We are a toy brand that sells boxed construction kits in shops and has them made under contract. Our new series for children of five and up opens with a robot figure that the child screws together and poses by hand, without power.

1. Volume is 50,000 kits a year for at least three years.
2. The boxed kit should cost no more than 4 US dollars leaving the factory, tooling included over three years. Later vehicle and animal kits should reuse as much of the tooling as possible.
3. The figure stands 300 mm tall. With its arms down it fits a shelf space 180 mm wide and 80 mm deep.
4. The kit weighs at most 220 g, tools included.
5. It has at least 50 pieces. A child builds it and takes it apart with only the tools in the box.
6. Each arm swings through at least 180 degrees, the head tips at least 30 degrees each way, and the body turns at least 90 degrees each way at the waist and leans a little sideways.
7. Any pose holds when the joints are only finger-tight, and posing must not undo them.
8. It stands unaided on a surface tilted 8 degrees in any direction.
9. A child's hand pressing down on its head with 10 N leaves no lasting bend, and a fall of 0.8 m onto a hard floor breaks nothing.
10. It meets ASTM F963 for ages three to eight, including the 0.45 N m torque test at the shoulders, neck, head and sideways lean of the waist.
11. Colours are bright and need no paint. Use is indoors.
12. The maker is a general toy contractor with its own toolroom. It has injection, blow and rotational moulding, vacuum forming, pad printing, ultrasonic welding, die cutting, sewing and packing lines, and buys in metal screws, springs, wire parts, motors, electronics and cartons.

---

**What has to be held, and how hard**

Weight asks little of the joints. A level arm of about 4.5 g, centred 48 mm out, needs 0.0045 × 9.81 × 0.048 = 0.002 N m. The waist is worst. With body, neck and one arm all leaning the same way it needs about 0.015 N m.

The harder demands are that posing must not loosen a joint, that a hand may press on the head, and that the figure must stand on a slope. I estimate the centre of mass at 138 mm above the floor, so 8 degrees needs 138 × tan 8° = 19 mm of foot in front of and behind it.

**One grid for the whole series**

Later kits must reuse the tooling, so holes lie on a 16 mm grid. Strips use every second place, 32 mm apart. They are 21 mm wide and 2.5 mm thick, with 9.5 mm holes.

Wheel, leg and waist bracket put the ankle at 51, the hip at 117 and the waist at 139 mm. From there the grid gives shoulders at 203, neck at 235 and head at 267 mm. The brow's two lobes stand at 45 degrees and add 32 × sin 45° + 10.5 = 33 mm, which gives 300. The shoulders are 128 mm apart, so hanging arms make the figure 149 mm wide.

**Joints that posing cannot undo**

The obvious joint is a bolt through two round holes with a nut behind. It fails here. Finger-tight is about 35 N, which squeezes the plastic by only about 0.02 mm. On a thread with a 3 mm lead, 0.02 / 3 × 360 = 2.4 degrees of turn releases that. Snapped ball joints would avoid threads, but they cannot be retightened and leave the child little to screw.

So no pivot may turn its own thread. I use two arrangements.

- At the hips, waist swivel, neck and head, the bolt has two flats, 6.8 mm apart. They sit in a keyed hole, 7.1 mm across, in the piece that the nut lies on. Tightening the nut drags the bolt through the key's three degrees of play, so it rests on the side toward which it would unscrew. Bolt and nut then move together, and posing slips flat faces, not threads.
- At the shoulders and the waist's sideways lean, the moving piece is pinched between two pieces of the torso. Head and thread both stay with the torso.

Either way two faces rub. With friction of 0.25 at a radius of about 5 mm, 2 × 35 × 0.25 × 5 gives about 0.09 N m, six times the worst need.

**Threads that pull straight from the mould**

A kit holds 16 nuts, or 800,000 a year. Unscrewing cores would need a drive in the tool and a longer cycle. Bought metal screws would add a bought part to every joint and suit small hands less well.

I draw a coarse moulded thread of 9 mm with a 3 mm pitch. The nut has one turn of 340 degrees, formed by two core pins that pull out straight. The bolt's flats lie where its mould parts, so the same flats serve as key and as parting line. I estimate stripping at 500 N, still to be tested. A 16 mm shank takes three layers and a nut: 7.5 + 6.5 = 14 mm.

**Wheels for feet and eyes**

A leg's lower end reaches only 10.5 mm behind the ankle axis, so the figure needs feet. Flat soles would do, but their mould would serve only this robot. A wheel laid flat serves every vehicle to come.

The tyre is 62 mm across and stands on a ring of about 26.7 mm radius. That gives atan(26.7 / 138), just under 11 degrees. Two of them 64 mm apart leave a 2 mm gap.

The same hub, without a tyre, makes each eye. The foot takes its pin from the flange side and the eye from the open side, so the boss lies 2.5 mm back from both ends. A split axle pin snaps through it, and the hub spins freely.

**A chest moulded flat**

The shoulders lie well behind the front of the chest. A curved chest would need a curved tool and suit no other kit, so I mould a flat plate and let the child bow it. Its wings bend back about 37 degrees on a 26 mm radius, a surface strain of 1.25 / 26 = 4.8 %. In LDPE I estimate 20 N to hold the bow. HDPE is several times stiffer and would fight a child's hands. Two obtuse brackets carry the wings, and a five-hole shoulder strip ties them.

Behind the chest, the waist plate stands on a threaded post. A 20 mm bolt from behind screws into it, so this pivot needs no loose nut.

**Hips and legs under a hand**

Ten newtons on the head bend the hip strip between legs 64 mm apart. The moment is 10 × 64 / 4 = 160 N mm. At the middle hole 11.5 mm of width remains, so the section modulus is 12 mm³ and the stress 13 MPa. HDPE yields near 25. A 2 mm strip would reach 21 MPa, too close for a piece that also creeps.

Each leg is a U bracket in PP, stiffened by two ribs. At the ankle the ribs hold the nut. Below the hip they run out, so that the spanner can swing the 60 degrees that a hexagon needs.

**Materials and moulds**

Everything is injection moulded in its own colour, so nothing is painted. Strips, brow and waist plate are HDPE, which bends in a fall where polystyrene would crack. Brackets, legs, hubs, pins, bolts and nuts are PP. The tyres are TPE and the tools ABS.

The 56 pieces come from 19 mouldings. Hip and eye strips share one, as do all four hubs. Flat pieces need only two-plate moulds. Strips have drafted edges and are gated at one end so that the melt runs along them. Legs and waist bracket need slides for their upright tabs. Nothing is bought in except the packing, and there is no wiring.

**Building and retightening**

The child bolts the legs to the hip strip and turns an axle pin into each, bolts on the waist bracket, then snaps on the wheels. Next the waist plate and shoulder brackets go behind the chest, and the shoulder strip onto the spine. The chest is bowed to the strip with the arms in between. The torso drops over the waist bracket and takes the long bolt. Neck, head and eyes follow.

At keyed joints only the nut is turned, with the spanner. The screwdriver tightens the shoulders from the front and the waist from behind.

**Check against the brief**

1. Volume: not shown yet. Moulding suits it, but 56 × 50,000 is 2.8 million mouldings a year, so cavities, cycle times and machine hours must be worked out with the maker.
2. Cost: not costed, so the 4 dollar limit stays open. Shared moulds, straight-pull threads and the flat chest serve it. Before release, plastic, machine time, packing and 19 mouldings' tooling, spread over 150,000 kits, must be priced.
3. Size: met, at 300 mm tall, 149 wide of the 180 allowed and 62 deep of the 80.
4. Mass: I budget 165 g but estimate 174 g for the figure and 12 g for the tools. That is over my budget and within the 220 g limit; to be weighed.
5. Pieces and tools: met for the count, with 56 pieces including a spanner and a screwdriver. The hubs pull off by hand over barbs with 45 degree backs; whether a child can do it is to be tested.
6. Movement: met. Arms swing 199 degrees, the neck tips 38 each way or the head 53, until an eye meets the chest, and the waist turns fully. The sideways lean is only 5.5 degrees, because the waist plate then meets a bolt head.
7. Holding: met on paper, at 0.09 N m against 0.015. Posing turns no thread. Plastic creeps, though, so joints will want retightening now and then. The waist holds down to 35 × 0.015 / 0.09 = 6 N of clamping; how long that much remains is to be measured.
8. Slope: just under 11 degrees if rigid and about one less as the strips give; to be tested.
9. Press and fall: the hip strip carries 10 N at 13 MPa. The whole figure and the fall are to be tested. Near 20 N the strip would stay bent.
10. ASTM F963: to be tested. At 0.45 N m each tested pivot slips to its stop. The waist's stop, 6 mm from the axis, then takes 75 N. Loose nuts and bolts are small parts, so the box must carry the choking warning.
11. Colour: met, as every piece is coloured in the plastic and none is painted; indoor use asks no more of these plastics.
12. Maker: met, with moulding and packing alone.

Two more trade-offs remain. The hips turn only about upright axes, so the figure cannot sit or stride. The key play lets brow and eyes shift by up to six degrees against each other.

design.py (build123d, millimetres) builds the pieces and their assembly, and ends with product, the parts list, where each made piece names the folder of its shop programs. Its other words: bodies: what moves as one, the first standing still; joins: how the copies of a body hold; joints: a tree, each at 0 in the pose drawn; loose: taken away before the rest moves; stops: copies that meet at the end of a range; order: each copy with the way it comes from, and how far; show: about six seconds of the product at work; beside: lies by the product; yearly: how many are made in a year; spec: the ratings, loads, sizes and flows of such a product; drives: what moves each axis.

FILE: design.py
"""Screw-together toy robot: moulded strips, brackets and wheels, posed by hand and held by bolt friction."""
from functools import cache
from math import acos, atan2, cos, degrees, radians, sin, sqrt, tan

from build123d import *


# The kit's grid
PITCH = 16
SPAN = 2 * PITCH  # from hole to hole along a strip
HOLE = 9.5
WIDTH = 21
T = 2.5  # every strip, plate and bracket; the strips are meant to bend
EDGE_R = 0.8
SLOT_L, SLOT_W = 13, 3.6
GROOVE_W, GROOVE_DEPTH, GROOVE_OFF = 2.4, 0.3, 5.5  # flex grooves beside each slot
DRAFT, CORE_DRAFT = 1, 0.6

# Thread: the kit's own, 9 x 3, right-handed and moulded. A shank has two flats, where its mould parts;
# a nut has one turn, which two core pins form and leave straight. Together they strip at about 500 N, or 1.5 N m
THREAD, LEAD, FLANK = 9, 3, 20
ROOT_D, FLATS = 7, 6.8
THREAD_PLAY, FLANK_PLAY = 0.3, 0.2  # on the diameter, and along the axis
SQUEEZE = 0.02  # how far a nut is drawn on after it touches, finger-tight
NUT_TURN = 340  # degrees; the core pins shut on each other in the rest
KEY_PLAY = 0.3  # across the flats of a keyed hole, which keeps a pivot's bolt from turning in its nut
SHOULDER_DRAFT = 1.5  # of faces square to the axis of a bolt or pin, whose mould parts along it

# Bolts and nuts
HEAD_D, HEAD_H, HEAD_R = 15, 6, 1.2
BOLT_L, TIP_D = 16, 6
LONG_BOLT_L = 20
BOLT_RUN_OUT, STUD_RUN_OUT = 2 * T + 1, T + 1  # from the bearing face to where the groove ends in a flat
SOCKET, SOCKET_DEPTH = 6, 4.5
CORE_D, CORE_FLOOR = 3, 1.8  # shanks are hollow
NUT_AF, NUT_H, NUT_SINK = 15, 6.5, 0.4

# Brackets and legs
BEND_R, RIM_R = 1.25, 0.6  # inside a bend, and along the edges
LEG_H, LEG_REACH = 66, 13  # over the tabs; from the tabs' holes to the front face
WAIST_REACH, WAIST_RISE = 13, 19.5  # from each hole to the other leg's outer face
CHEEK_T, CHEEK_H, CHEEK_GRIP, CHEEK_PLAY, CHEEK_R = 1.5, 9.5, 6, 0.2, 0.4  # ribs that stiffen an angle; at the ankle they hold the nut
CHEEK_RUN = 12  # over which a leg's ribs run out, to leave the spanner room at the hip
WING = 37  # the shoulder bracket's bend, which the chest's wings follow
POST_D = 14  # the threaded post behind the waist plate

# Brow
BROW_ANGLE, BROW_NOTCH_R = 45, 14

# Chest: a soft, flat plate. Its wings are bent back as it is bolted to the shoulder brackets, and the shoulder strip ties the bow with about 20 N
CHEST_TOP_W, CHEST_FOOT_W = 105, 62
CHEST_UP, CHEST_DOWN = 18.5, 48  # from the upper row of holes
CHEST_TOP_R, CHEST_FOOT_R, CHEST_BULGE, CHEST_CROWN = 2.5, 11, 4, 2.5
CHEST_SPAN = 5 * PITCH  # between the outer holes of the upper row
CHEST_FLAT, CHEST_BOW_R, CHEST_TILT = 14, 26, 7  # as fitted: from the middle hole to each bend, its radius, and the forward lean
SEAT_D, SEAT_SINK, DIMPLE_SINK = 16, 0.7, 1.6

# Hub
HUB_D, HUB_L, HUB_WALL = 41.5, 24, 1.2
FLANGE_D, FLANGE_R = 46.5, 1.2
HUB_RECESS = 2.5  # the flange's thickness, and how far the boss lies back from both ends
BOSS_D, RING_D = 13.5, 20
WINDOW_D, WINDOW_ANGLE = 36, 56
WINDOW_DEPTH = 7
RIB_ANGLE, RIB_W = 42, 1.1  # between boss and ring, to each side of a window
GRIP_W, GRIP_H = 1.8, 0.4  # four ribs that bite into the tyre
LEAD_IN = 0.4

# Axle pin
COLLAR_D, COLLAR_T, SPACER_L, SPACER_D, SPACER_R = 17.5, 2, 10, 10, 1
STUD_L = 12
JOURNAL_PLAY, END_PLAY = 0.25, 0.3
BARB, BARB_L, BARB_W = 0.6, 3.2, 7
SPLIT_W, SPLIT_L = 3.2, 20

# Tyre
TYRE_D, TYRE_H, TYRE_LIP_D, TYRE_WALL = 62, 30, 54, 1.8
HUB_SEAT, SLEEVE_L, LEDGE, TYRE_GRIP = 19.5, 6.5, 1.2, 0.6  # the hub's seat inside the tyre
TYRE_RIM = 2.5  # from the floor to the web

# The kit's two tools. The spanner's jaws spring over a nut's corners at 0.8 to 1 N m, before a thread strips
SPANNER_L, SPANNER_HEAD, SPANNER_W, SPANNER_T = 60, 27, 16, 4
JAW_REACH, JAW_OFFSET, JAW_PLAY = 5.5, 2, 0.3  # from the nut's axis to the jaws' tips, and back to the head's centre
HANDLE_D, HANDLE_L, HANDLE_RIBS, FIN_T = 18, 50, 7, 2
BLADE_D, BLADE_L, BLADE_FIN_T, BIT_L, BIT_PLAY = 8, 35, 3.2, 5, 0.4
TOOL_GAP, TOOL_ANGLE = 3, 105

ARM_ANGLES = (133, -56)
EYE_ANGLES = (180, 90)
FOOT_ANGLES = (32, 44)

# Where the joints' travel ends, in degrees from upright
ARM_OVER, ARM_UNDER = 9.3, 10  # past the vertical: on the eye strip, on the hip strip
WAIST_SWING, NECK_SWING, HEAD_SWING = 5.5, 38, 53.5

# Heights of the axes
BOSS_L = HUB_L - 2 * HUB_RECESS
ANKLE_Z = HUB_SEAT + HUB_L - HUB_RECESS + SPACER_L
HIP_Z = ANKLE_Z + LEG_H
WAIST_Z = HIP_Z + T + WAIST_RISE
SHOULDER_Z = WAIST_Z + 2 * SPAN
NECK_Z = SHOULDER_Z + SPAN
HEAD_Z = NECK_Z + SPAN
SHOULDER_X = 2 * SPAN

# Depths: the faces of the four layers of strips, from front to back
Y0, Y1, Y2, Y3, Y4 = (WAIST_REACH + k * T for k in range(-3, 2))

SIDES = (-1, 1)
UPRIGHT = Rot(90, 0, 0)  # turns a piece's +z toward the viewer
ON_FLOOR = (Align.CENTER, Align.CENTER, Align.MIN)
LEAN, DISH = tan(radians(CORE_DRAFT)), tan(radians(SHOULDER_DRAFT))
RIDGE_START = Pos(0, 0, (NUT_H - LEAD * NUT_TURN / 360) / 2) * Rot(0, 0, -NUT_TURN / 2)  # the middle of a nut's ridge lies on +x, at half its height

# Each of the chest's bends leans so that its wing stands upright
BOW = degrees(acos(cos(radians(WING)) * cos(radians(CHEST_TILT))))
BOW_LEAN = degrees(atan2(sin(radians(CHEST_TILT)), tan(radians(WING))))
BOW_L = CHEST_BOW_R * radians(BOW)


def bow_line(side, share=0):
    """A line on the flat chest, that share of the way through a bend: the plane's x runs along it, and its z points to the wing."""
    return Plane(Pos(side * CHEST_FLAT, 0, T / 2) * Rot(0, 0, side * BOW_LEAN) * Rot(0, side * 90, 0) * Rot(0, 0, 90)).offset(share * BOW_L)


def bowed(side, share=1):
    """The move that takes that line from the flat chest to the bent one; the whole wing follows the last."""
    start = bow_line(side).location
    return start * Pos(0, -side * CHEST_BOW_R, 0) * Rot(side * share * BOW, 0, 0) * Pos(0, side * CHEST_BOW_R, 0) * bow_line(side, share).location.inverse()


# The chest's seats on the flat plate: the place, how far it is sunk, and the wing that it lies on
CHEST_SEATS = [(Pos(0, 0, T - SEAT_SINK), SEAT_SINK, 0),
               *((Pos(s * CHEST_SPAN / 2, 0, T - SEAT_SINK), SEAT_SINK, s) for s in SIDES),
               *((Pos(s * PITCH, -SPAN, T - DIMPLE_SINK), DIMPLE_SINK, 0) for s in SIDES)]

# The waist plate's front is flush with the long bolt's tip, and the chest leans forward with it
POST_L = LONG_BOLT_L - 2 * T
PLATE_FRONT = Pos(0, 0, POST_L) * Rot(CHEST_TILT, 0, 0)
WAIST_PLATE_AT = Pos(0, Y2, WAIST_Z) * UPRIGHT
CHEST_AT = WAIST_PLATE_AT * PLATE_FRONT * Pos(0, 2 * SPAN, DIMPLE_SINK)
WING_SEATS = [CHEST_AT * bowed(side) * seat for seat, sink, side in CHEST_SEATS[1:3]]
BELLY_SEATS = [CHEST_AT * seat for seat, sink, side in CHEST_SEATS[3:]]

# The shoulder bracket reaches from behind a wing's seat to the shoulder
WING_BACK = (WING_SEATS[1] * Pos(0, 0, -T)).position
WING_LEG = (Y0 - WING_BACK.Y) / sin(radians(WING))
SHOULDER_LEG = SHOULDER_X - WING_BACK.X - WING_LEG * cos(radians(WING))
WING_HOLE = Pos(-SHOULDER_LEG, 0, T) * Rot(0, WING, 0) * Pos(-WING_LEG, 0, -T)


def flat_ends(part):
    """The lowest and the highest level face."""
    faces = part.faces().filter_by(Plane.XY).sort_by(Axis.Z)
    return faces[0], faces[-1]


def flatted(d, across):
    """A circle with two flats toward -x and +x, drafted both ways from y = 0: the section of a shank, and of a keyed hole."""
    x = across / 2
    with BuildSketch() as section:
        Circle(d / 2)
        Polygon((x, 0), (x - d * LEAN, d), (d * LEAN - x, d), (-x, 0), (d * LEAN - x, -d), (x - d * LEAN, -d), align=None, mode=Mode.INTERSECT)
    return section.sketch


def keyed_hole():
    return flatted(HOLE, FLATS + KEY_PLAY)


def plate(outline, holes, slots=(), keyed=(), t=T):
    """A flat moulding on z = 0, drafted both ways from its middle, with round edges, holes, slots and keyed holes."""
    middle = Plane.XY.offset(t / 2)
    with BuildPart() as part:
        extrude(Pos(0, 0, t / 2) * outline, amount=t / 2)
        draft(part.faces() - part.faces().filter_by(Plane.XY), middle, DRAFT)
        mirror(about=middle)
        fillet([edge for face in flat_ends(part) for edge in face.edges()], EDGE_R)
        with BuildSketch(Plane.XY.offset(t)):
            with Locations(*holes):
                Circle(HOLE / 2)
            if slots:
                with Locations(*slots):
                    RectangleRounded(SLOT_L, SLOT_W, EDGE_R)
        extrude(amount=-t, taper=-DRAFT, mode=Mode.SUBTRACT)
        for place in keyed:
            extrude(place * keyed_hole(), amount=t, dir=(0, 0, 1), mode=Mode.SUBTRACT)
    return part.part


def strip(count, keyed=(), turn=0):
    """A strip along +x with its first hole, number 0, at the origin. The keyed holes have their flats across it, unless turned."""
    length = (count - 1) * SPAN
    slots = [Pos(PITCH + k * SPAN, 0) for k in range(count - 1)]
    with BuildSketch() as outline:
        with Locations((length / 2, 0)):
            SlotCenterToCenter(length, WIDTH)
    blank = plate(outline.sketch, [(k * SPAN, 0) for k in range(count) if k not in keyed], slots, [Pos(k * SPAN, 0) * Rot(0, 0, turn) for k in keyed])
    with BuildPart() as part:
        add(blank)
        with BuildSketch(Plane.XY.offset(T)):
            with Locations(*slots), GridLocations(0, 2 * GROOVE_OFF, 1, 2):
                RectangleRounded(SLOT_L, GROOVE_W, EDGE_R)
        extrude(amount=-GROOVE_DEPTH, taper=45, mode=Mode.SUBTRACT)
    return part.part


def make_neck_strip():
    return strip(2)


def make_short_strip():
    return strip(3, keyed=[1])  # for the waist swivel's bolt, or the head's


def make_long_strip():
    return strip(4)


def make_spine():
    return strip(4, keyed=[2, 3], turn=90)  # for the shoulder strip's bolt and the neck's


def make_shoulder_strip():
    return strip(5, keyed=[2])  # behind the chest; its middle bolt keys it square to the spine


def make_brow():
    """Two short strips in a V, with their common hole at the origin. The head's bolt keys it to the eye strip."""
    ways = [Rot(0, 0, a) for a in (BROW_ANGLE, 180 - BROW_ANGLE)]
    middles = [turn * Pos(PITCH, 0) for turn in ways]
    with BuildSketch() as outline:
        with Locations(*middles):
            SlotCenterToCenter(SPAN, WIDTH)
        fillet(outline.vertices().filter_by(lambda v: abs(v.X) < 0.01 and v.Y > 0), BROW_NOTCH_R)
    return plate(outline.sketch, [turn * Pos(SPAN, 0) for turn in ways], middles, keyed=[Pos(0, 0)])


def wound(corners, turn):
    """A section in x and z, swept from +x along that many degrees of the thread."""
    with BuildPart() as part:
        with BuildSketch(Plane.XZ):
            Polygon(*corners, align=None)
        with BuildLine():
            Helix(LEAD, LEAD * turn / 360, THREAD / 2)
        sweep(is_frenet=True)
    return part.part


def thread_section(inner, outer, play):
    """A trapezoid between two radii that fills half the lead and the given play, at the middle of the flanks that bear."""
    middle = (THREAD + ROOT_D + THREAD_PLAY) / 4
    a, b = (LEAD / 4 + play / 2 + (r - middle) * tan(radians(FLANK)) for r in (inner, outer))
    return [(inner, -a), (outer, -b), (outer, b), (inner, a)]


@cache
def nut_ridge():
    """The one turn of an inside thread, from RIDGE_START on."""
    return wound(thread_section((ROOT_D + THREAD_PLAY) / 2, HOLE / 2 + 0.2, -FLANK_PLAY / 2), NUT_TURN)


def bore_outline(length):
    """The half section of a threaded bore on z = 0: it is narrowest at the ridge, and both mouths are sunk."""
    r = (THREAD + THREAD_PLAY) / 2
    low, high = r + NUT_H / 2 * LEAN, r + (length - NUT_H / 2) * LEAN
    return [(0, 0), (low + NUT_SINK, 0), (low, NUT_SINK), (r, NUT_H / 2), (high, length - NUT_SINK), (high + NUT_SINK, length), (0, length)]


def make_waist_plate():
    """A square plate that leans on a post. The post stands on z = 0 and is the long bolt's nut, so that plate and spine pinch the waist bracket."""
    size, r = SPAN + WIDTH, POST_D / 2
    middle = PLATE_FRONT * Pos(0, PITCH, -T / 2)
    with BuildPart() as part:
        with BuildSketch(middle * Pos(0, 0, -T)):
            RectangleRounded(size, size, WIDTH / 2)
        extrude(amount=2 * T, dir=(0, 0, 1))
        with Locations(middle):
            Box(2 * size, 2 * size, T, mode=Mode.INTERSECT)
        fillet([edge for face in part.faces().sort_by(SortBy.AREA)[-2:] for edge in face.edges()], EDGE_R)
        holes = [middle * place for place in GridLocations(PITCH, SPAN, 3, 2).local_locations]
        with Locations(*[hole.position for hole in holes if hole.position.Y > PITCH or abs(hole.position.X) > HOLE]):
            Cylinder(HOLE / 2, 2 * T, mode=Mode.SUBTRACT)
        Cone(r, r + POST_L * LEAN, POST_L - T / 2, align=ON_FLOOR)
        with BuildSketch(Plane.XZ):
            Polygon(*bore_outline(POST_L + T), align=None)
        revolve(axis=Axis.Z, mode=Mode.SUBTRACT)
        with Locations(RIDGE_START):
            add(nut_ridge())
    return part.part


def chest_plate():
    """A flat trapezoid on z = 0, with the place of its middle hole at the origin."""
    tops = [(s * CHEST_TOP_W / 2, CHEST_UP - CHEST_CROWN) for s in SIDES]
    feet = [(s * CHEST_FOOT_W / 2, -CHEST_DOWN) for s in SIDES]
    with BuildPart() as part:
        with BuildSketch() as outline:
            with BuildLine():
                SagittaArc(*tops, CHEST_CROWN)
                SagittaArc(tops[1], feet[1], CHEST_BULGE)
                Line(feet[1], feet[0])
                SagittaArc(feet[0], tops[0], CHEST_BULGE)
            make_face()
            fillet(outline.vertices().group_by(Axis.Y)[0], CHEST_FOOT_R)
            fillet(outline.vertices().group_by(Axis.Y)[-1], CHEST_TOP_R)
        extrude(amount=T, dir=(0, 0, 1))
        fillet([edge for face in flat_ends(part) for edge in face.edges()], EDGE_R)
    return part.part


def with_seats(blank, seats):
    """The chest with its holes, each in a sunk seat."""
    with BuildPart() as part:
        add(blank)
        for seat, sink in seats:
            rise = sink + EDGE_R
            with Locations(seat * Pos(0, 0, -T)):
                Cone(SEAT_D / 2 - 0.5, SEAT_D / 2 - 0.5 + rise, rise, align=ON_FLOOR)  # a pad for the piece behind
            with Locations(seat):
                Cone(SEAT_D / 2, SEAT_D / 2 + rise, rise, align=ON_FLOOR, mode=Mode.SUBTRACT)
                Cylinder(HOLE / 2, 3 * T, mode=Mode.SUBTRACT)
    return part.part


def flat_chest():
    """The chest as it is moulded and sold."""
    return with_seats(chest_plate(), [(seat, sink) for seat, sink, side in CHEST_SEATS])


def make_chest():
    """The chest as its bolts hold it: a flat middle, and on each side a bend and a flat wing."""
    flat, shares = chest_plate(), [k / 8 for k in range(9)]
    with BuildPart() as part:
        add(flat)
        for side in SIDES:
            split(bisect_by=bow_line(side), keep=Keep.BOTTOM)
        for side in SIDES:
            loft([bowed(side, share) * section(flat, bow_line(side, share), mode=Mode.PRIVATE).face() for share in shares])
            add(bowed(side) * flat.split(bow_line(side, 1)))
    return with_seats(part.part, [(bowed(side) * seat if side else seat, sink) for seat, sink, side in CHEST_SEATS])


def make_shoulder_bracket():
    """The shoulder's hole is at the origin, the tab's front on z = T; the wing leg rises toward -x."""
    inner, outer = (-SHOULDER_LEG, T), (-SHOULDER_LEG - T * tan(radians(WING / 2)), 0)
    ends = [(WING_HOLE * Pos(0, 0, z)).position for z in (T, 0)]
    holes = [Pos(0, 0, T / 2), WING_HOLE * Pos(0, 0, T / 2)]
    with BuildPart() as part:
        with BuildSketch(Plane.XZ) as side:
            Polygon((0, 0), (0, T), inner, *[(p.X, p.Z) for p in ends], outer, align=None)
            fillet(side.vertices().sort_by_distance((*inner, 0))[0], BEND_R)
            fillet(side.vertices().sort_by_distance((*outer, 0))[0], BEND_R + T)
        extrude(amount=WIDTH / 2, both=True)
        with Locations(*holes):
            Cylinder(WIDTH / 2, T)
        fillet([edge for edge in part.edges() if abs(abs(edge.center().Y) - WIDTH / 2) < 0.01 and abs(edge.length - T) > 0.01
                or edge.geom_type == GeomType.CIRCLE and abs(edge.radius - WIDTH / 2) < 0.01], EDGE_R)
        with Locations(*[hole.position for hole in holes]):
            Cylinder(HOLE / 2, WIDTH, mode=Mode.SUBTRACT)  # both holes run along the mould's pull
    return part.part


def angle(reach, rise, keyed=False):
    """A right angle. Its back lies on z = 0 and runs to x = reach; its round tab stands on x = 0, with a hole at z = rise."""
    nut_edge, top = rise - NUT_AF / 2, rise + WIDTH / 2
    tab_r = WIDTH / 2 - rise * LEAN
    with BuildPart() as part:
        with BuildSketch(Plane.XZ) as side:
            Polygon((0, 0), (reach, 0), (reach, T), (T + (nut_edge - T) * LEAN, T), (T + (nut_edge - top) * LEAN, top), (0, top), align=None)
            fillet(side.vertices().sort_by_distance((T, T, 0))[0], BEND_R)
            fillet(side.vertices().sort_by_distance((0, 0, 0))[0], BEND_R + T / 2)
        extrude(amount=WIDTH / 2, both=True)
        with BuildSketch(Plane.YZ):
            Polygon((-WIDTH / 2, 0), (WIDTH / 2, 0), (tab_r, rise), (-tab_r, rise), align=None)
            with Locations((0, rise)):
                Circle(tab_r)
                if keyed:
                    add(keyed_hole(), mode=Mode.SUBTRACT)
                else:
                    Circle(HOLE / 2, mode=Mode.SUBTRACT)
        extrude(amount=reach, mode=Mode.INTERSECT)
    return part.part


def rim_edges(part, tips):
    """The edges between a bracket's rim and its broad sides; the tips lie on its round ends."""
    sides = part.faces().filter_by(lambda face: abs(face.center().Y) > HOLE)
    edges = [edge for face in [*sides, *(part.faces().sort_by_distance(tip)[0] for tip in tips)] for edge in face.edges()]
    return [edge for edge in edges if edges.count(edge) == 1]


def cheeks(side):
    """Two drafted ribs inside an angle, a nut's width apart; side is their outline in x and z."""
    with BuildPart() as part:
        with BuildSketch(Plane.XY.offset(T / 2)):
            with GridLocations(0, NUT_AF + CHEEK_PLAY + CHEEK_T, 1, 2):
                Rectangle(2 * LEG_H, CHEEK_T)
        extrude(amount=SPAN, taper=CORE_DRAFT)
        with BuildSketch(Plane.XZ) as outline:
            Polygon(*side, align=None)
            fillet(outline.vertices().filter_by(lambda v: v.Y > T and T < v.X < LEG_H - T), BEND_R)
        extrude(amount=WIDTH / 2, both=True, mode=Mode.INTERSECT)
        flanks = part.faces().filter_by(lambda face: abs(face.normal_at().Y) > 0.9)
        fillet([edge for face in flanks for edge in face.edges() if edge.center().Z > T and T < edge.center().X < LEG_H - T], CHEEK_R)
    return part.part


def make_waist_bracket():
    """Its foot lies on z = 0; its upright's outer face is x = 0."""
    corner, top = angle(WAIST_REACH, WAIST_RISE), WAIST_RISE + 1
    ribs = cheeks([(T / 2, T / 2), (WAIST_REACH - T, T / 2), (T + CHEEK_GRIP, top), (T / 2, top)])
    with BuildPart() as part:
        add(corner)
        with Locations((WAIST_REACH, 0, T / 2)):
            Cone(WIDTH / 2, WIDTH / 2 - T * LEAN, T)
            Cylinder(HOLE / 2, T, mode=Mode.SUBTRACT)
        fillet(rim_edges(part, [(T / 2, 0, WAIST_RISE + WIDTH / 2), (WAIST_REACH + WIDTH / 2, 0, T / 2)]), RIM_R)
        add(ribs)
    return part.part


def make_leg():
    """A U bracket: its front on z = 0, the ankle's tab on x = 0, and on x = LEG_H the hip's, whose hole is keyed."""
    top, clear = LEG_REACH + 1, LEG_H - T - NUT_H
    ribs = cheeks([(clear + T / 2, T / 2), (clear - CHEEK_RUN, CHEEK_H), (T + CHEEK_GRIP + top - CHEEK_H, CHEEK_H), (T + CHEEK_GRIP, top), (T / 2, top), (T / 2, T / 2)])
    ankle, hip = angle(LEG_H / 2, LEG_REACH), angle(LEG_H / 2, LEG_REACH, keyed=True)
    with BuildPart() as part:
        add([ankle, hip.mirror(Plane.YZ.offset(LEG_H / 2))])
        with Locations((LEG_H / 2, 0, T / 2)), GridLocations(PITCH, 0, 3, 1):
            Cone(HOLE / 2, HOLE / 2 + T * LEAN, T, mode=Mode.SUBTRACT)
        fillet(rim_edges(part, [(x, 0, LEG_REACH + WIDTH / 2) for x in (T / 2, LEG_H - T / 2)]), RIM_R)
        add(ribs)
    return part.part


@cache
def thread_groove():
    """Half a turn of a shank's groove, from one flat to the other."""
    return wound(thread_section(ROOT_D / 2, THREAD / 2 + 0.2, FLANK_PLAY / 2), 180)


def shank(length, run_out):
    """A threaded shank from z = 0 down, with its flats toward -x and +x and a lead-in at its tip."""
    r, tip, groove = THREAD / 2, TIP_D / 2, thread_groove()
    with BuildPart() as part:
        with BuildSketch(Plane.XZ):
            Polygon((0, -length), (tip, tip * DISH - length), (r, r - tip - length), (r, 0), (0, 0), align=None)
        revolve(axis=Axis.Z)
        extrude(flatted(HOLE, FLATS), amount=length + 1, dir=(0, 0, -1), mode=Mode.INTERSECT)
        for k in range(1, int(2 * (length - run_out) / LEAD) + 3):
            with Locations(Pos(0, 0, -run_out - k * LEAD / 2) * Rot(0, 0, 180 * k)):
                add(groove, mode=Mode.SUBTRACT)
    return part.part


def bolt(length):
    """The head stands on z = 0; the square socket runs on as a core in the shank."""
    r, stem = HEAD_D / 2, shank(length, BOLT_RUN_OUT)
    with BuildPart() as part:
        with BuildSketch(Plane.YZ) as section:
            Polygon((0, 0), (HOLE / 2 + 0.5, 0), (r, (r - HOLE / 2) * DISH), (r, HEAD_H), (0, HEAD_H), align=None)
            fillet(section.vertices().sort_by_distance((r, HEAD_H, 0))[0], HEAD_R)
        revolve(axis=Axis.Z)
        add(stem)
        with BuildSketch(Plane.XY.offset(HEAD_H)):
            RectangleRounded(SOCKET, SOCKET, 0.5)
        extrude(amount=-SOCKET_DEPTH, taper=DRAFT, mode=Mode.SUBTRACT)
        with BuildSketch(Plane.XY.offset(HEAD_H - SOCKET_DEPTH)):
            Circle(CORE_D / 2)
        extrude(amount=-(HEAD_H - SOCKET_DEPTH + length - CORE_FLOOR), taper=CORE_DRAFT, mode=Mode.SUBTRACT)
    return part.part


def make_bolt():
    return bolt(BOLT_L)


def make_long_bolt():
    return bolt(LONG_BOLT_L)


def make_nut():
    """A hexagon on z = 0, drafted both ways from its middle; it goes on either way up."""
    ridge = nut_ridge()
    with BuildPart() as part:
        with BuildSketch(Plane.XY.offset(NUT_H / 2)) as flats:
            RegularPolygon(NUT_AF / 2, 6, major_radius=False)
            fillet(flats.vertices(), 1)
        extrude(amount=NUT_H / 2, both=True, taper=DRAFT)
        fillet([edge for face in flat_ends(part) for edge in face.edges()], 0.5)
        with BuildSketch(Plane.XZ):
            Polygon(*bore_outline(NUT_H), align=None)
        revolve(axis=Axis.Z, mode=Mode.SUBTRACT)
        with Locations(RIDGE_START):
            add(ridge)
    return part.part


def make_axle_pin():
    """Its stud points down from z = 0; above it stand a hexagon for the spanner, the spacer, the collar and the split, barbed journal."""
    r, barb_r = (HOLE - JOURNAL_PLAY) / 2, HOLE / 2 + BARB
    neck = SPACER_L + BOSS_L + END_PLAY - LEAD_IN
    crest, tip = neck + barb_r - r, neck + BARB_L
    spacer, collar = SPACER_D / 2, COLLAR_D / 2
    dish, stud = (collar - spacer) * DISH, shank(STUD_L, STUD_RUN_OUT)
    with BuildPart() as part:
        with BuildSketch(Plane.XZ.rotated((0, 0, 45))) as section:
            Polygon((0, 0), (spacer, 0), (collar, dish), (collar, COLLAR_T - dish), (spacer, COLLAR_T),
                    (spacer, SPACER_L - COLLAR_T), (collar, SPACER_L - COLLAR_T + dish), (collar, SPACER_L - dish), (spacer + LEAD_IN, SPACER_L),
                    (r, SPACER_L), (r, neck), (barb_r, crest), (barb_r, crest + 0.5), (r - LEAD_IN, tip - r * DISH), (0, tip), align=None)
            fillet([section.vertices().sort_by_distance((spacer, z, 0))[0] for z in (COLLAR_T, SPACER_L - COLLAR_T)], SPACER_R)
        revolve(axis=Axis.Z)
        with BuildSketch():
            Circle(COLLAR_D)
            RegularPolygon(NUT_AF / 2, 6, major_radius=False, mode=Mode.SUBTRACT)
        extrude(amount=COLLAR_T + 1, mode=Mode.SUBTRACT)
        with BuildSketch(Plane.XZ):
            with Locations((0, tip)):
                SlotOverall(2 * SPLIT_L, SPLIT_W, rotation=90)
        extrude(amount=HOLE, both=True, taper=-DRAFT, mode=Mode.SUBTRACT)
        with Locations((0, 0, neck - 1)), GridLocations(0, BARB_W + HOLE, 1, 2):  # flats let the closed barbs through the bore
            Box(2 * HOLE, HOLE, 2 * BARB_L, align=ON_FLOOR, mode=Mode.SUBTRACT)
        add(stud)
        with BuildSketch(Plane.XY.offset(-STUD_L)):
            Circle(CORE_D / 2)
        extrude(amount=STUD_L + tip - SPLIT_L - CORE_FLOOR, taper=CORE_DRAFT, mode=Mode.SUBTRACT)
    return part.part


def sectors(inner, outer, margin=0):
    """The hub's three windows between two radii, each made wider at its sides by margin; the first lies on +x."""
    half = radians(WINDOW_ANGLE / 2)
    apex, far = -margin / sin(half), 2 * outer
    with BuildSketch() as window:
        Circle(outer)
        Circle(inner, mode=Mode.SUBTRACT)
        Polygon((0, apex), (far * tan(half), apex + far), (-far * tan(half), apex + far), align=None, mode=Mode.INTERSECT)
        fillet(window.vertices(), 0.6)
    return [Rot(0, 0, 120 * k - 90) * window.face() for k in range(3)]


def make_hub():
    """A cup, open at z = 0, with the flange and the spoked face on top. Its boss takes the pin from either end."""
    r, face = HUB_D / 2, HUB_L - HUB_RECESS
    under, floor = face - HUB_WALL, face - WINDOW_DEPTH - HUB_WALL
    ring, bore, boss, flange = RING_D / 2 + HUB_WALL, HOLE / 2, BOSS_D / 2, FLANGE_D / 2
    mouth, slip = bore + BOSS_L / 2 * LEAN, (face - floor) * LEAN
    pockets = sectors(ring - HUB_WALL / 2, r - HUB_WALL / 2, HUB_WALL)
    windows = sectors(ring + 0.2, WINDOW_D / 2)
    with BuildPart() as part:
        with BuildSketch(Plane.XZ) as section:
            Polygon((r - HUB_WALL, 0), (r - LEAD_IN, 0), (r, LEAD_IN), (r + face * LEAN, face), (flange, face), (flange - 0.05, HUB_L),
                    (r - 0.8, HUB_L), (r - 1.4, face), (RING_D / 2 - slip, face), (RING_D / 2, floor), (ring, floor), (ring + slip, under),
                    (r - HUB_WALL - face * LEAN, under), align=None)
            fillet([*section.vertices().group_by(Axis.Y)[-1], section.vertices().sort_by_distance((r - 1.4, face, 0))[0]], FLANGE_R)
            Polygon((bore, HUB_L / 2), (mouth, HUB_RECESS + LEAD_IN / 2), (mouth + LEAD_IN / 2, HUB_RECESS), (boss - BOSS_L * LEAN, HUB_RECESS), (boss, face),
                    (mouth + LEAD_IN / 2, face), (mouth, face - LEAD_IN / 2), align=None)
        revolve(axis=Axis.Z)
        extrude([Pos(0, 0, under) * pocket for pocket in pockets], amount=-WINDOW_DEPTH, taper=CORE_DRAFT)
        extrude([Pos(0, 0, face) * window for window in windows], amount=-WINDOW_DEPTH, taper=DRAFT, mode=Mode.SUBTRACT)
        with BuildSketch(Plane.XY.offset(face)):
            for side in SIDES:
                with PolarLocations((BOSS_D + RING_D) / 4, 3, side * RIB_ANGLE):
                    Rectangle((RING_D - BOSS_D) / 2 + 1, RIB_W)
        extrude(amount=floor - face, taper=CORE_DRAFT)
        with BuildSketch(Plane.XY.offset(face)):
            with PolarLocations(r + face * LEAN + GRIP_H - HUB_WALL / 2, 4):
                RectangleRounded(HUB_WALL, GRIP_W, LEAD_IN)
        extrude(amount=1 - face, taper=CORE_DRAFT)
    return part.part


def make_tyre():
    """A barrel shell on z = 0, open at the top. A web just above its rim carries a sleeve, with a ledge for the hub."""
    r, lip, mid, w = TYRE_D / 2, TYRE_LIP_D / 2, TYRE_H / 2, TYRE_WALL
    mouth, seat, top, floor = lip - w - 0.3, (HUB_D - TYRE_GRIP) / 2, HUB_SEAT + SLEEVE_L, TYRE_RIM + w
    slip = (top - floor) * LEAN
    with BuildPart() as part:
        with BuildSketch(Plane.XZ) as section:
            with BuildLine():
                ThreePointArc((lip, 0), (r, mid), (lip, TYRE_H))
                Line((lip, TYRE_H), (mouth, TYRE_H))
                ThreePointArc((mouth, TYRE_H), (r - w, mid), (lip, floor))
                Polyline((lip, floor), (seat + w + slip, floor), (seat + w, top), (seat + 0.6, top), (seat + SLEEVE_L * LEAN, top - 0.8), (seat, HUB_SEAT),
                         (seat - LEDGE + 0.1, HUB_SEAT), (seat - LEDGE, HUB_SEAT - w), (seat, HUB_SEAT - w), (seat + slip, TYRE_RIM),
                         (mouth - 0.1, TYRE_RIM), (mouth, 0), (lip, 0))
            make_face()
            fillet(section.vertices().filter_by(lambda v: not mid < v.Y < top + 0.1), 0.5)
        revolve(axis=Axis.Z)
    return part.part


def make_spanner():
    """An open jaw at the origin, short enough to swing inside a leg, and a slotted handle along +x."""
    jaw = NUT_AF + JAW_PLAY
    with BuildSketch() as outline:
        with Locations((JAW_OFFSET, 0)):
            Circle(SPANNER_HEAD / 2)
        with Locations((SPANNER_L / 2, 0)):
            SlotCenterToCenter(SPANNER_L, SPANNER_W)
        RegularPolygon(jaw / 2, 6, major_radius=False, mode=Mode.SUBTRACT)
        Rectangle(SPANNER_HEAD, jaw, align=(Align.MAX, Align.CENTER), mode=Mode.SUBTRACT)
        with Locations((-JAW_REACH, 0)):
            Rectangle(SPANNER_HEAD, 2 * SPANNER_HEAD, align=(Align.MAX, Align.CENTER), mode=Mode.SUBTRACT)
        fillet(outline.vertices().filter_by(lambda v: v.X < JAW_OFFSET + jaw / 2), 1.5)
        fillet(outline.vertices().filter_by(lambda v: JAW_OFFSET + jaw / 2 < v.X < SPANNER_HEAD), 4)
    return plate(outline.sketch, [(SPANNER_L, 0)], [Pos(SPANNER_L - k * PITCH, 0) for k in (1, 2)], t=SPANNER_T)


def make_screwdriver():
    """A ribbed handle from z = 0, a cross-shaped blade, and a square bit for the bolts' sockets."""
    r, bit_z = HANDLE_D / 2, HANDLE_L + BLADE_L
    with BuildPart() as part:
        with BuildSketch(Plane.XZ):
            Polygon((0, 0), (r - 1, r * DISH), (r, 1), (r, HANDLE_L), (BLADE_D / 2, HANDLE_L + r), (BLADE_D / 2, bit_z), (0, bit_z), align=None)
        revolve(axis=Axis.Z)
        step = (HANDLE_L - FIN_T) / (HANDLE_RIBS - 1)
        with BuildSketch(Plane.XZ.offset(FIN_T / 2)):
            with Locations((0, HANDLE_L / 2)), GridLocations(r + FIN_T, step, 2, HANDLE_RIBS - 1):
                Rectangle(r, step - FIN_T)
        with BuildSketch(Plane.XZ.offset(BLADE_FIN_T / 2)):
            with Locations((0, HANDLE_L + (BLADE_L - FIN_T) / 2)), GridLocations(r + BLADE_FIN_T, 0, 2, 1):
                Rectangle(r, BLADE_L - FIN_T)
        pockets = extrude(amount=r, taper=-DRAFT, mode=Mode.PRIVATE)
        add([pockets, pockets.mirror(Plane.XZ)], mode=Mode.SUBTRACT)
        with BuildSketch(Plane.XY.offset(bit_z)):
            RectangleRounded(SOCKET - BIT_PLAY, SOCKET - BIT_PLAY, 0.7, rotation=45)
        extrude(amount=BIT_L, taper=DRAFT)
        chamfer(flat_ends(part)[1].edges(), LEAD_IN)
    return part.part


def front(x, y, z, turn=0):
    """A place on the plane y, facing the viewer, turned anticlockwise."""
    return Pos(x, y, z) * UPRIGHT * Rot(0, 0, turn)


def tight(grip, run_out):
    """How far a nut is turned on its shank when it clamps that grip and its ridge bears on the flank."""
    return 360 * (run_out - grip - NUT_H / 2 + FLANK_PLAY / 2 + SQUEEZE) / LEAD


def nut_on(number):
    place, grip, length, run_out = NUTS[number - 1]
    return place * Pos(0, 0, -grip - NUT_H) * Rot(0, 0, tight(grip, run_out))


def behind_foot(side):
    return Pos(side * SPAN, 0, 0) * Rot(0, 0, TOOL_ANGLE) * Pos(TYRE_D / 2 + TOOL_GAP, 0, 0)


PINS = [  # an ankle's pin is turned into its nut, whose flats face the cheeks
    *(Pos(s * SPAN, 0, ANKLE_Z) * Rot(180, 0, 90 - tight(T, STUD_RUN_OUT)) for s in SIDES),
    *(front(s * SPAN, Y1, HEAD_Z) for s in SIDES)]
ON_KEY = Rot(0, 0, degrees(KEY_PLAY / sqrt(THREAD**2 - FLATS**2)))  # its nut has dragged a keyed bolt through the play, so it can't unscrew further
BOLTS = [  # each bolt's bearing face, and what it grips
    *((Pos(s * SPAN, 0, HIP_Z + T) * ON_KEY, 2 * T) for s in SIDES),  # 1, 2: hips, keyed in the legs
    (Pos(0, 0, HIP_Z + 2 * T) * ON_KEY, 2 * T),  # 3: waist swivel, keyed in the hip strip
    (front(0, Y2, SHOULDER_Z) * ON_KEY, 2 * T),  # 4: keyed in shoulder strip and spine
    *((seat * Rot(0, 0, 45), 2 * T) for seat in BELLY_SEATS),  # 5, 6: waist plate
    *((seat * Rot(0, 0, 30), 2 * T) for seat in WING_SEATS),  # 7, 8: chest to brackets
    *((front(s * SHOULDER_X, Y0, SHOULDER_Z, 45), 3 * T) for s in SIDES),  # 9, 10: shoulders
    (front(0, Y2, NECK_Z) * ON_KEY, 2 * T),  # 11: neck, keyed in the spine
    (front(0, Y1, HEAD_Z) * ON_KEY, 3 * T),  # 12: head, keyed in eye strip and brow
]
LONG_BOLT_AT = WAIST_PLATE_AT * Pos(0, 0, -2 * T) * Rot(180, 0, -tight(2 * T, BOLT_RUN_OUT))
NUTS = [*((place, grip, BOLT_L, BOLT_RUN_OUT) for place, grip in BOLTS), *((place, T, STUD_L, STUD_RUN_OUT) for place in PINS)]

if __name__ == "__main__":
    short_strip, long_strip, leg, bracket = make_short_strip(), make_long_strip(), make_leg(), make_shoulder_bracket()
    hub, tyre, pin, short_bolt, nut = make_hub(), make_tyre(), make_axle_pin(), make_bolt(), make_nut()
    assembly = Compound(children=[
        Pos(-SPAN, 0, HIP_Z) * short_strip,  # Hip strip-1
        *[Pos(s * SPAN, -LEG_REACH, ANKLE_Z) * Rot(-90, 0, -90) * leg for s in SIDES],  # Leg
        *[place * pin for place in PINS],  # Axle pin
        *[Pos(s * SPAN, 0, 0) * tyre for s in SIDES],  # Tyre
        *[Pos(s * SPAN, 0, HUB_SEAT) * Rot(0, 0, a) * hub for s, a in zip(SIDES, FOOT_ANGLES)],  # Hub
        *[place * Pos(0, 0, SPACER_L - HUB_RECESS) * Rot(0, 0, a) * hub for place, a in zip(PINS[2:], EYE_ANGLES)],  # Hub
        Pos(0, WAIST_REACH, HIP_Z + T) * Rot(0, 0, -90) * make_waist_bracket(),  # Waist bracket-1
        front(0, Y4, WAIST_Z, 90) * make_spine(),  # Spine-1
        front(-SHOULDER_X, Y3, SHOULDER_Z) * make_shoulder_strip(),  # Shoulder strip-1
        *[front(s * SHOULDER_X, Y1, SHOULDER_Z, a) * bracket for s, a in zip(SIDES, (180, 0))],  # Shoulder bracket
        CHEST_AT * make_chest(),  # Chest-1
        WAIST_PLATE_AT * make_waist_plate(),  # Waist plate-1
        *[front(s * SHOULDER_X, Y2, SHOULDER_Z, a) * long_strip for s, a in zip(SIDES, ARM_ANGLES)],  # Arm
        front(0, Y3, NECK_Z, 90) * make_neck_strip(),  # Neck strip-1
        front(-SPAN, Y2, HEAD_Z) * short_strip,  # Eye strip-1
        front(0, Y4, HEAD_Z) * make_brow(),  # Brow-1
        *[place * short_bolt for place, grip in BOLTS],  # Bolt
        LONG_BOLT_AT * make_long_bolt(),  # Long bolt-1
        *[nut_on(k + 1) * nut for k in range(len(NUTS))],  # Nut
        behind_foot(-1) * Pos(JAW_REACH, 0, 0) * make_spanner(),  # Spanner-1
        behind_foot(1) * Pos(0, 0, HANDLE_D / 2) * Rot(0, 90, 0) * make_screwdriver(),  # Screwdriver-1
    ])

WHITE, GREY, BLUE, YELLOW, ORANGE, RED, GREEN = (f"#{c} plastic" for c in ("dde1ee", "9aa0b8", "2379c4", "f7bb17", "f97b1f", "ee4f1c", "97c91e"))
UP, DOWN, FORWARD, BACK = (0, 0, 1), (0, 0, -1), (0, -1, 0), (0, 1, 0)
LEFT_SWING = (90 - ARM_OVER - ARM_ANGLES[0], 270 + ARM_UNDER - ARM_ANGLES[0])
RIGHT_SWING = (-90 - ARM_UNDER - ARM_ANGLES[1], 90 + ARM_OVER - ARM_ANGLES[1])


def piece(folder, material, finish, **more):
    return {"folder": folder, "material": material, "finish": finish, **more}


def hinge(name, on, moves, at, axis, **more):
    return {"name": name, "type": "hinge", "on": on, "moves": moves, "at": at, "axis": axis, **more}


def stop(joint, at, *between):
    return {"joint": joint, "at": at, "between": between}


def way(place):
    """Where the +z of a place points."""
    return Plane(place).z_dir


def put(copy, direction, travel=30):
    return {"put": [copy], "from": direction, "travel": travel}


def screw(copy, direction, travel, place):
    """A copy that is turned on along its thread."""
    return {**put(copy, direction, travel), "lead": LEAD, "at": place.position}


def run_on(number):
    """A nut runs up from the tip."""
    place, grip, length, run_out = NUTS[number - 1]
    return screw(f"Nut-{number}", -way(place), length - grip + 1, place)


def fasten(number):
    """A bolt goes in and takes its nut."""
    return [put(f"Bolt-{number}", way(BOLTS[number - 1][0]), BOLT_L + 1), run_on(number)]


def fix_ankle(number):
    """A nut drops between a leg's cheeks, and the axle pin is turned into it."""
    return [put(f"Nut-{len(BOLTS) + number}", BACK), screw(f"Axle pin-{number}", DOWN, STUD_L + 1, PINS[number - 1])]


def fix_eye(number):
    """An axle pin goes in and takes its nut."""
    return [put(f"Axle pin-{number}", FORWARD, STUD_L + 1), run_on(len(BOLTS) + number)]


product = {
    "name": "Screw-together toy robot",
    "yearly": 50000,
    "pieces": {
        "Hip strip": piece("short_strip", "HDPE", YELLOW),
        "Eye strip": piece("short_strip", "HDPE", RED),
        "Neck strip": piece("neck_strip", "HDPE", RED),
        "Spine": piece("spine", "HDPE", WHITE),
        "Arm": piece("long_strip", "HDPE", WHITE),
        "Shoulder strip": piece("shoulder_strip", "HDPE", WHITE),
        "Brow": piece("brow", "HDPE", GREEN),
        "Chest": piece("chest", "LDPE", BLUE, set=True),  # moulded flat, and bent as it is bolted on
        "Waist plate": piece("waist_plate", "HDPE", WHITE),
        "Shoulder bracket": piece("shoulder_bracket", "PP", WHITE),
        "Waist bracket": piece("waist_bracket", "PP", WHITE),
        "Leg": piece("leg", "PP", BLUE),
        "Hub": piece("hub", "PP", WHITE),
        "Tyre": piece("tyre", "TPE", ORANGE),
        "Axle pin": piece("axle_pin", "PP", YELLOW),
        "Bolt": piece("bolt", "PP", GREY),
        "Long bolt": piece("long_bolt", "PP", RED),
        "Nut": piece("nut", "PP", GREY),
        "Spanner": piece("spanner", "ABS", ORANGE),
        "Screwdriver": piece("screwdriver", "ABS", ORANGE),
    },
    "bodies": {
        "hips": ["Hip strip-1", "Bolt-3", "Nut-3"],
        "left leg": ["Leg-1", "Bolt-1", "Nut-1", "Axle pin-1", "Nut-13"],
        "right leg": ["Leg-2", "Bolt-2", "Nut-2", "Axle pin-2", "Nut-14"],
        "left foot": ["Hub-1", "Tyre-1"],
        "right foot": ["Hub-2", "Tyre-2"],
        "waist": ["Waist bracket-1"],
        "torso": ["Spine-1", "Shoulder strip-1", "Shoulder bracket-1", "Shoulder bracket-2", "Chest-1", "Waist plate-1", "Long bolt-1",
                  *[f"{name}-{k}" for name in ("Bolt", "Nut") for k in range(4, 12)]],
        "left arm": ["Arm-1"],
        "right arm": ["Arm-2"],
        "neck": ["Neck strip-1"],
        "head": ["Eye strip-1", "Brow-1", "Bolt-12", "Nut-12", "Axle pin-3", "Axle pin-4", "Nut-15", "Nut-16"],
        "left eye": ["Hub-3"],
        "right eye": ["Hub-4"],
        "spanner": ["Spanner-1"],
        "screwdriver": ["Screwdriver-1"],
    },
    "beside": ["Spanner-1", "Screwdriver-1"],
    "drives": [],  # no motor, cell or cable: a child poses it by hand
    "joins": [["Hub-1", "Tyre-1", "press"], ["Hub-2", "Tyre-2", "press"],
              *[[f"Hub-{k}", f"Axle pin-{k}", "snap"] for k in range(1, 5)]],  # the barbs only keep a hub on: it spins freely on its pin
    # at hips, waist swivel, neck and head the bolt is keyed in the piece that its nut lies on, and only the nut is turned to tighten it;
    # at the shoulders and the waist tilt, the bolt's head and its thread both bear on the torso
    "joints": [
        hinge("left hip", "hips", "left leg", (-SPAN, 0, HIP_Z), UP, holds_by=["Hip strip-1", "Leg-1"]),
        hinge("right hip", "hips", "right leg", (SPAN, 0, HIP_Z), UP, holds_by=["Hip strip-1", "Leg-2"]),
        hinge("left ankle", "left leg", "left foot", (-SPAN, 0, ANKLE_Z - SPACER_L), UP),
        hinge("right ankle", "right leg", "right foot", (SPAN, 0, ANKLE_Z - SPACER_L), UP),
        hinge("waist swivel", "hips", "waist", (0, 0, HIP_Z + T), UP, holds_by=["Waist bracket-1", "Hip strip-1"]),
        hinge("waist tilt", "waist", "torso", (0, Y3, WAIST_Z), FORWARD, range=(-WAIST_SWING, WAIST_SWING), holds_by=["Waist bracket-1", "Spine-1"]),
        hinge("left shoulder", "torso", "left arm", (-SHOULDER_X, Y1, SHOULDER_Z), FORWARD, range=LEFT_SWING, holds_by=["Shoulder bracket-1", "Arm-1"]),
        hinge("right shoulder", "torso", "right arm", (SHOULDER_X, Y1, SHOULDER_Z), FORWARD, range=RIGHT_SWING, holds_by=["Shoulder bracket-2", "Arm-2"]),
        hinge("neck", "torso", "neck", (0, Y3, NECK_Z), FORWARD, range=(-NECK_SWING, NECK_SWING), holds_by=["Spine-1", "Neck strip-1"]),
        hinge("head", "neck", "head", (0, Y2, HEAD_Z), FORWARD, range=(-HEAD_SWING, HEAD_SWING), holds_by=["Eye strip-1", "Neck strip-1"]),
        hinge("left eye", "head", "left eye", (-SPAN, Y1 - SPACER_L, HEAD_Z), FORWARD),
        hinge("right eye", "head", "right eye", (SPAN, Y1 - SPACER_L, HEAD_Z), FORWARD),
        *[{"name": tool, "type": "slide", "on": "hips", "moves": tool, "at": behind_foot(s).position, "axis": UP, "range": (0, TYRE_H), "loose": True}
          for tool, s in zip(("spanner", "screwdriver"), SIDES)],
    ],
    "stops": [  # each is where two pieces meet with the other joints as drawn; the strips give, so none is hard
        stop("waist tilt", -WAIST_SWING, "Waist plate-1", "Bolt-3"), stop("waist tilt", WAIST_SWING, "Waist plate-1", "Bolt-3"),
        stop("left shoulder", LEFT_SWING[0], "Arm-1", "Eye strip-1"), stop("left shoulder", LEFT_SWING[1], "Arm-1", "Hip strip-1"),
        stop("right shoulder", RIGHT_SWING[0], "Arm-2", "Hip strip-1"), stop("right shoulder", RIGHT_SWING[1], "Arm-2", "Eye strip-1"),
        stop("neck", -NECK_SWING, "Hub-4", "Chest-1"), stop("neck", NECK_SWING, "Hub-3", "Chest-1"),
        stop("head", -HEAD_SWING, "Hub-4", "Chest-1"), stop("head", HEAD_SWING, "Hub-3", "Chest-1"),
    ],
    "order": [
        {"put": ["Hip strip-1"]},
        put("Leg-1", DOWN), *fasten(1), *fix_ankle(1),
        put("Leg-2", DOWN), *fasten(2), *fix_ankle(2),
        put("Waist bracket-1", UP), *fasten(3),
        {"group": "left wheel", "steps": [{"put": ["Tyre-1"]}, put("Hub-1", UP)]}, put("@left wheel", DOWN),
        {"group": "right wheel", "steps": [{"put": ["Tyre-2"]}, put("Hub-2", UP)]}, put("@right wheel", DOWN),
        {"group": "chest", "steps": [
            {"put": ["Chest-1"]},
            put("Waist plate-1", -way(CHEST_AT)), *fasten(5), *fasten(6),
            put("Shoulder bracket-1", -way(WING_SEATS[0])), *fasten(7),
            put("Shoulder bracket-2", -way(WING_SEATS[1])), *fasten(8)]},
        {"group": "torso", "steps": [
            {"put": ["Spine-1"]}, put("Shoulder strip-1", FORWARD), *fasten(4),
            put("Arm-1", FORWARD), put("Arm-2", FORWARD), put("@chest", FORWARD, 50), *fasten(9), *fasten(10)]},
        put("@torso", UP), screw("Long bolt-1", BACK, LONG_BOLT_L + 1, LONG_BOLT_AT),
        put("Neck strip-1", FORWARD), *fasten(11),
        {"group": "eye pins", "steps": [{"put": ["Eye strip-1"]}, *fix_eye(3), *fix_eye(4)]},
        put("@eye pins", FORWARD), put("Brow-1", BACK), *fasten(12),
        put("Hub-3", FORWARD), put("Hub-4", FORWARD),
        put("Spanner-1", UP), put("Screwdriver-1", UP),
    ],
    "show": [
        {"move": {"left shoulder": 105, "right shoulder": 105, "neck": 18, "left eye": 180, "right eye": -180}, "seconds": 1.4},
        {"move": {"waist swivel": 35, "waist tilt": 3, "head": -20, "left hip": -30, "right hip": 30, "left ankle": 90, "right ankle": -90}, "seconds": 1.1},
        {"move": {"left shoulder": -10, "waist swivel": -35, "waist tilt": -3, "neck": -15, "head": 15, "left eye": -180, "right eye": 180}, "seconds": 1.4},
        {"move": {"left shoulder": 35, "right shoulder": 65, "left hip": 30, "right hip": -30}, "seconds": 0.8},
        {"move": {name: 0 for name in ("left shoulder", "right shoulder", "neck", "head", "waist swivel", "waist tilt", "left hip", "right hip",
                                       "left ankle", "right ankle", "left eye", "right eye")}, "seconds": 1.3},
    ],
    "spec": {
        "size": [None, None, 300],
        "grams": 165,
        "loads": [{"joint": name, "newton_metres": 0.45}  # the torque test of ASTM F963 for toys from three to eight years
                  for name in ("waist tilt", "left shoulder", "right shoulder", "neck", "head")],
    },
}
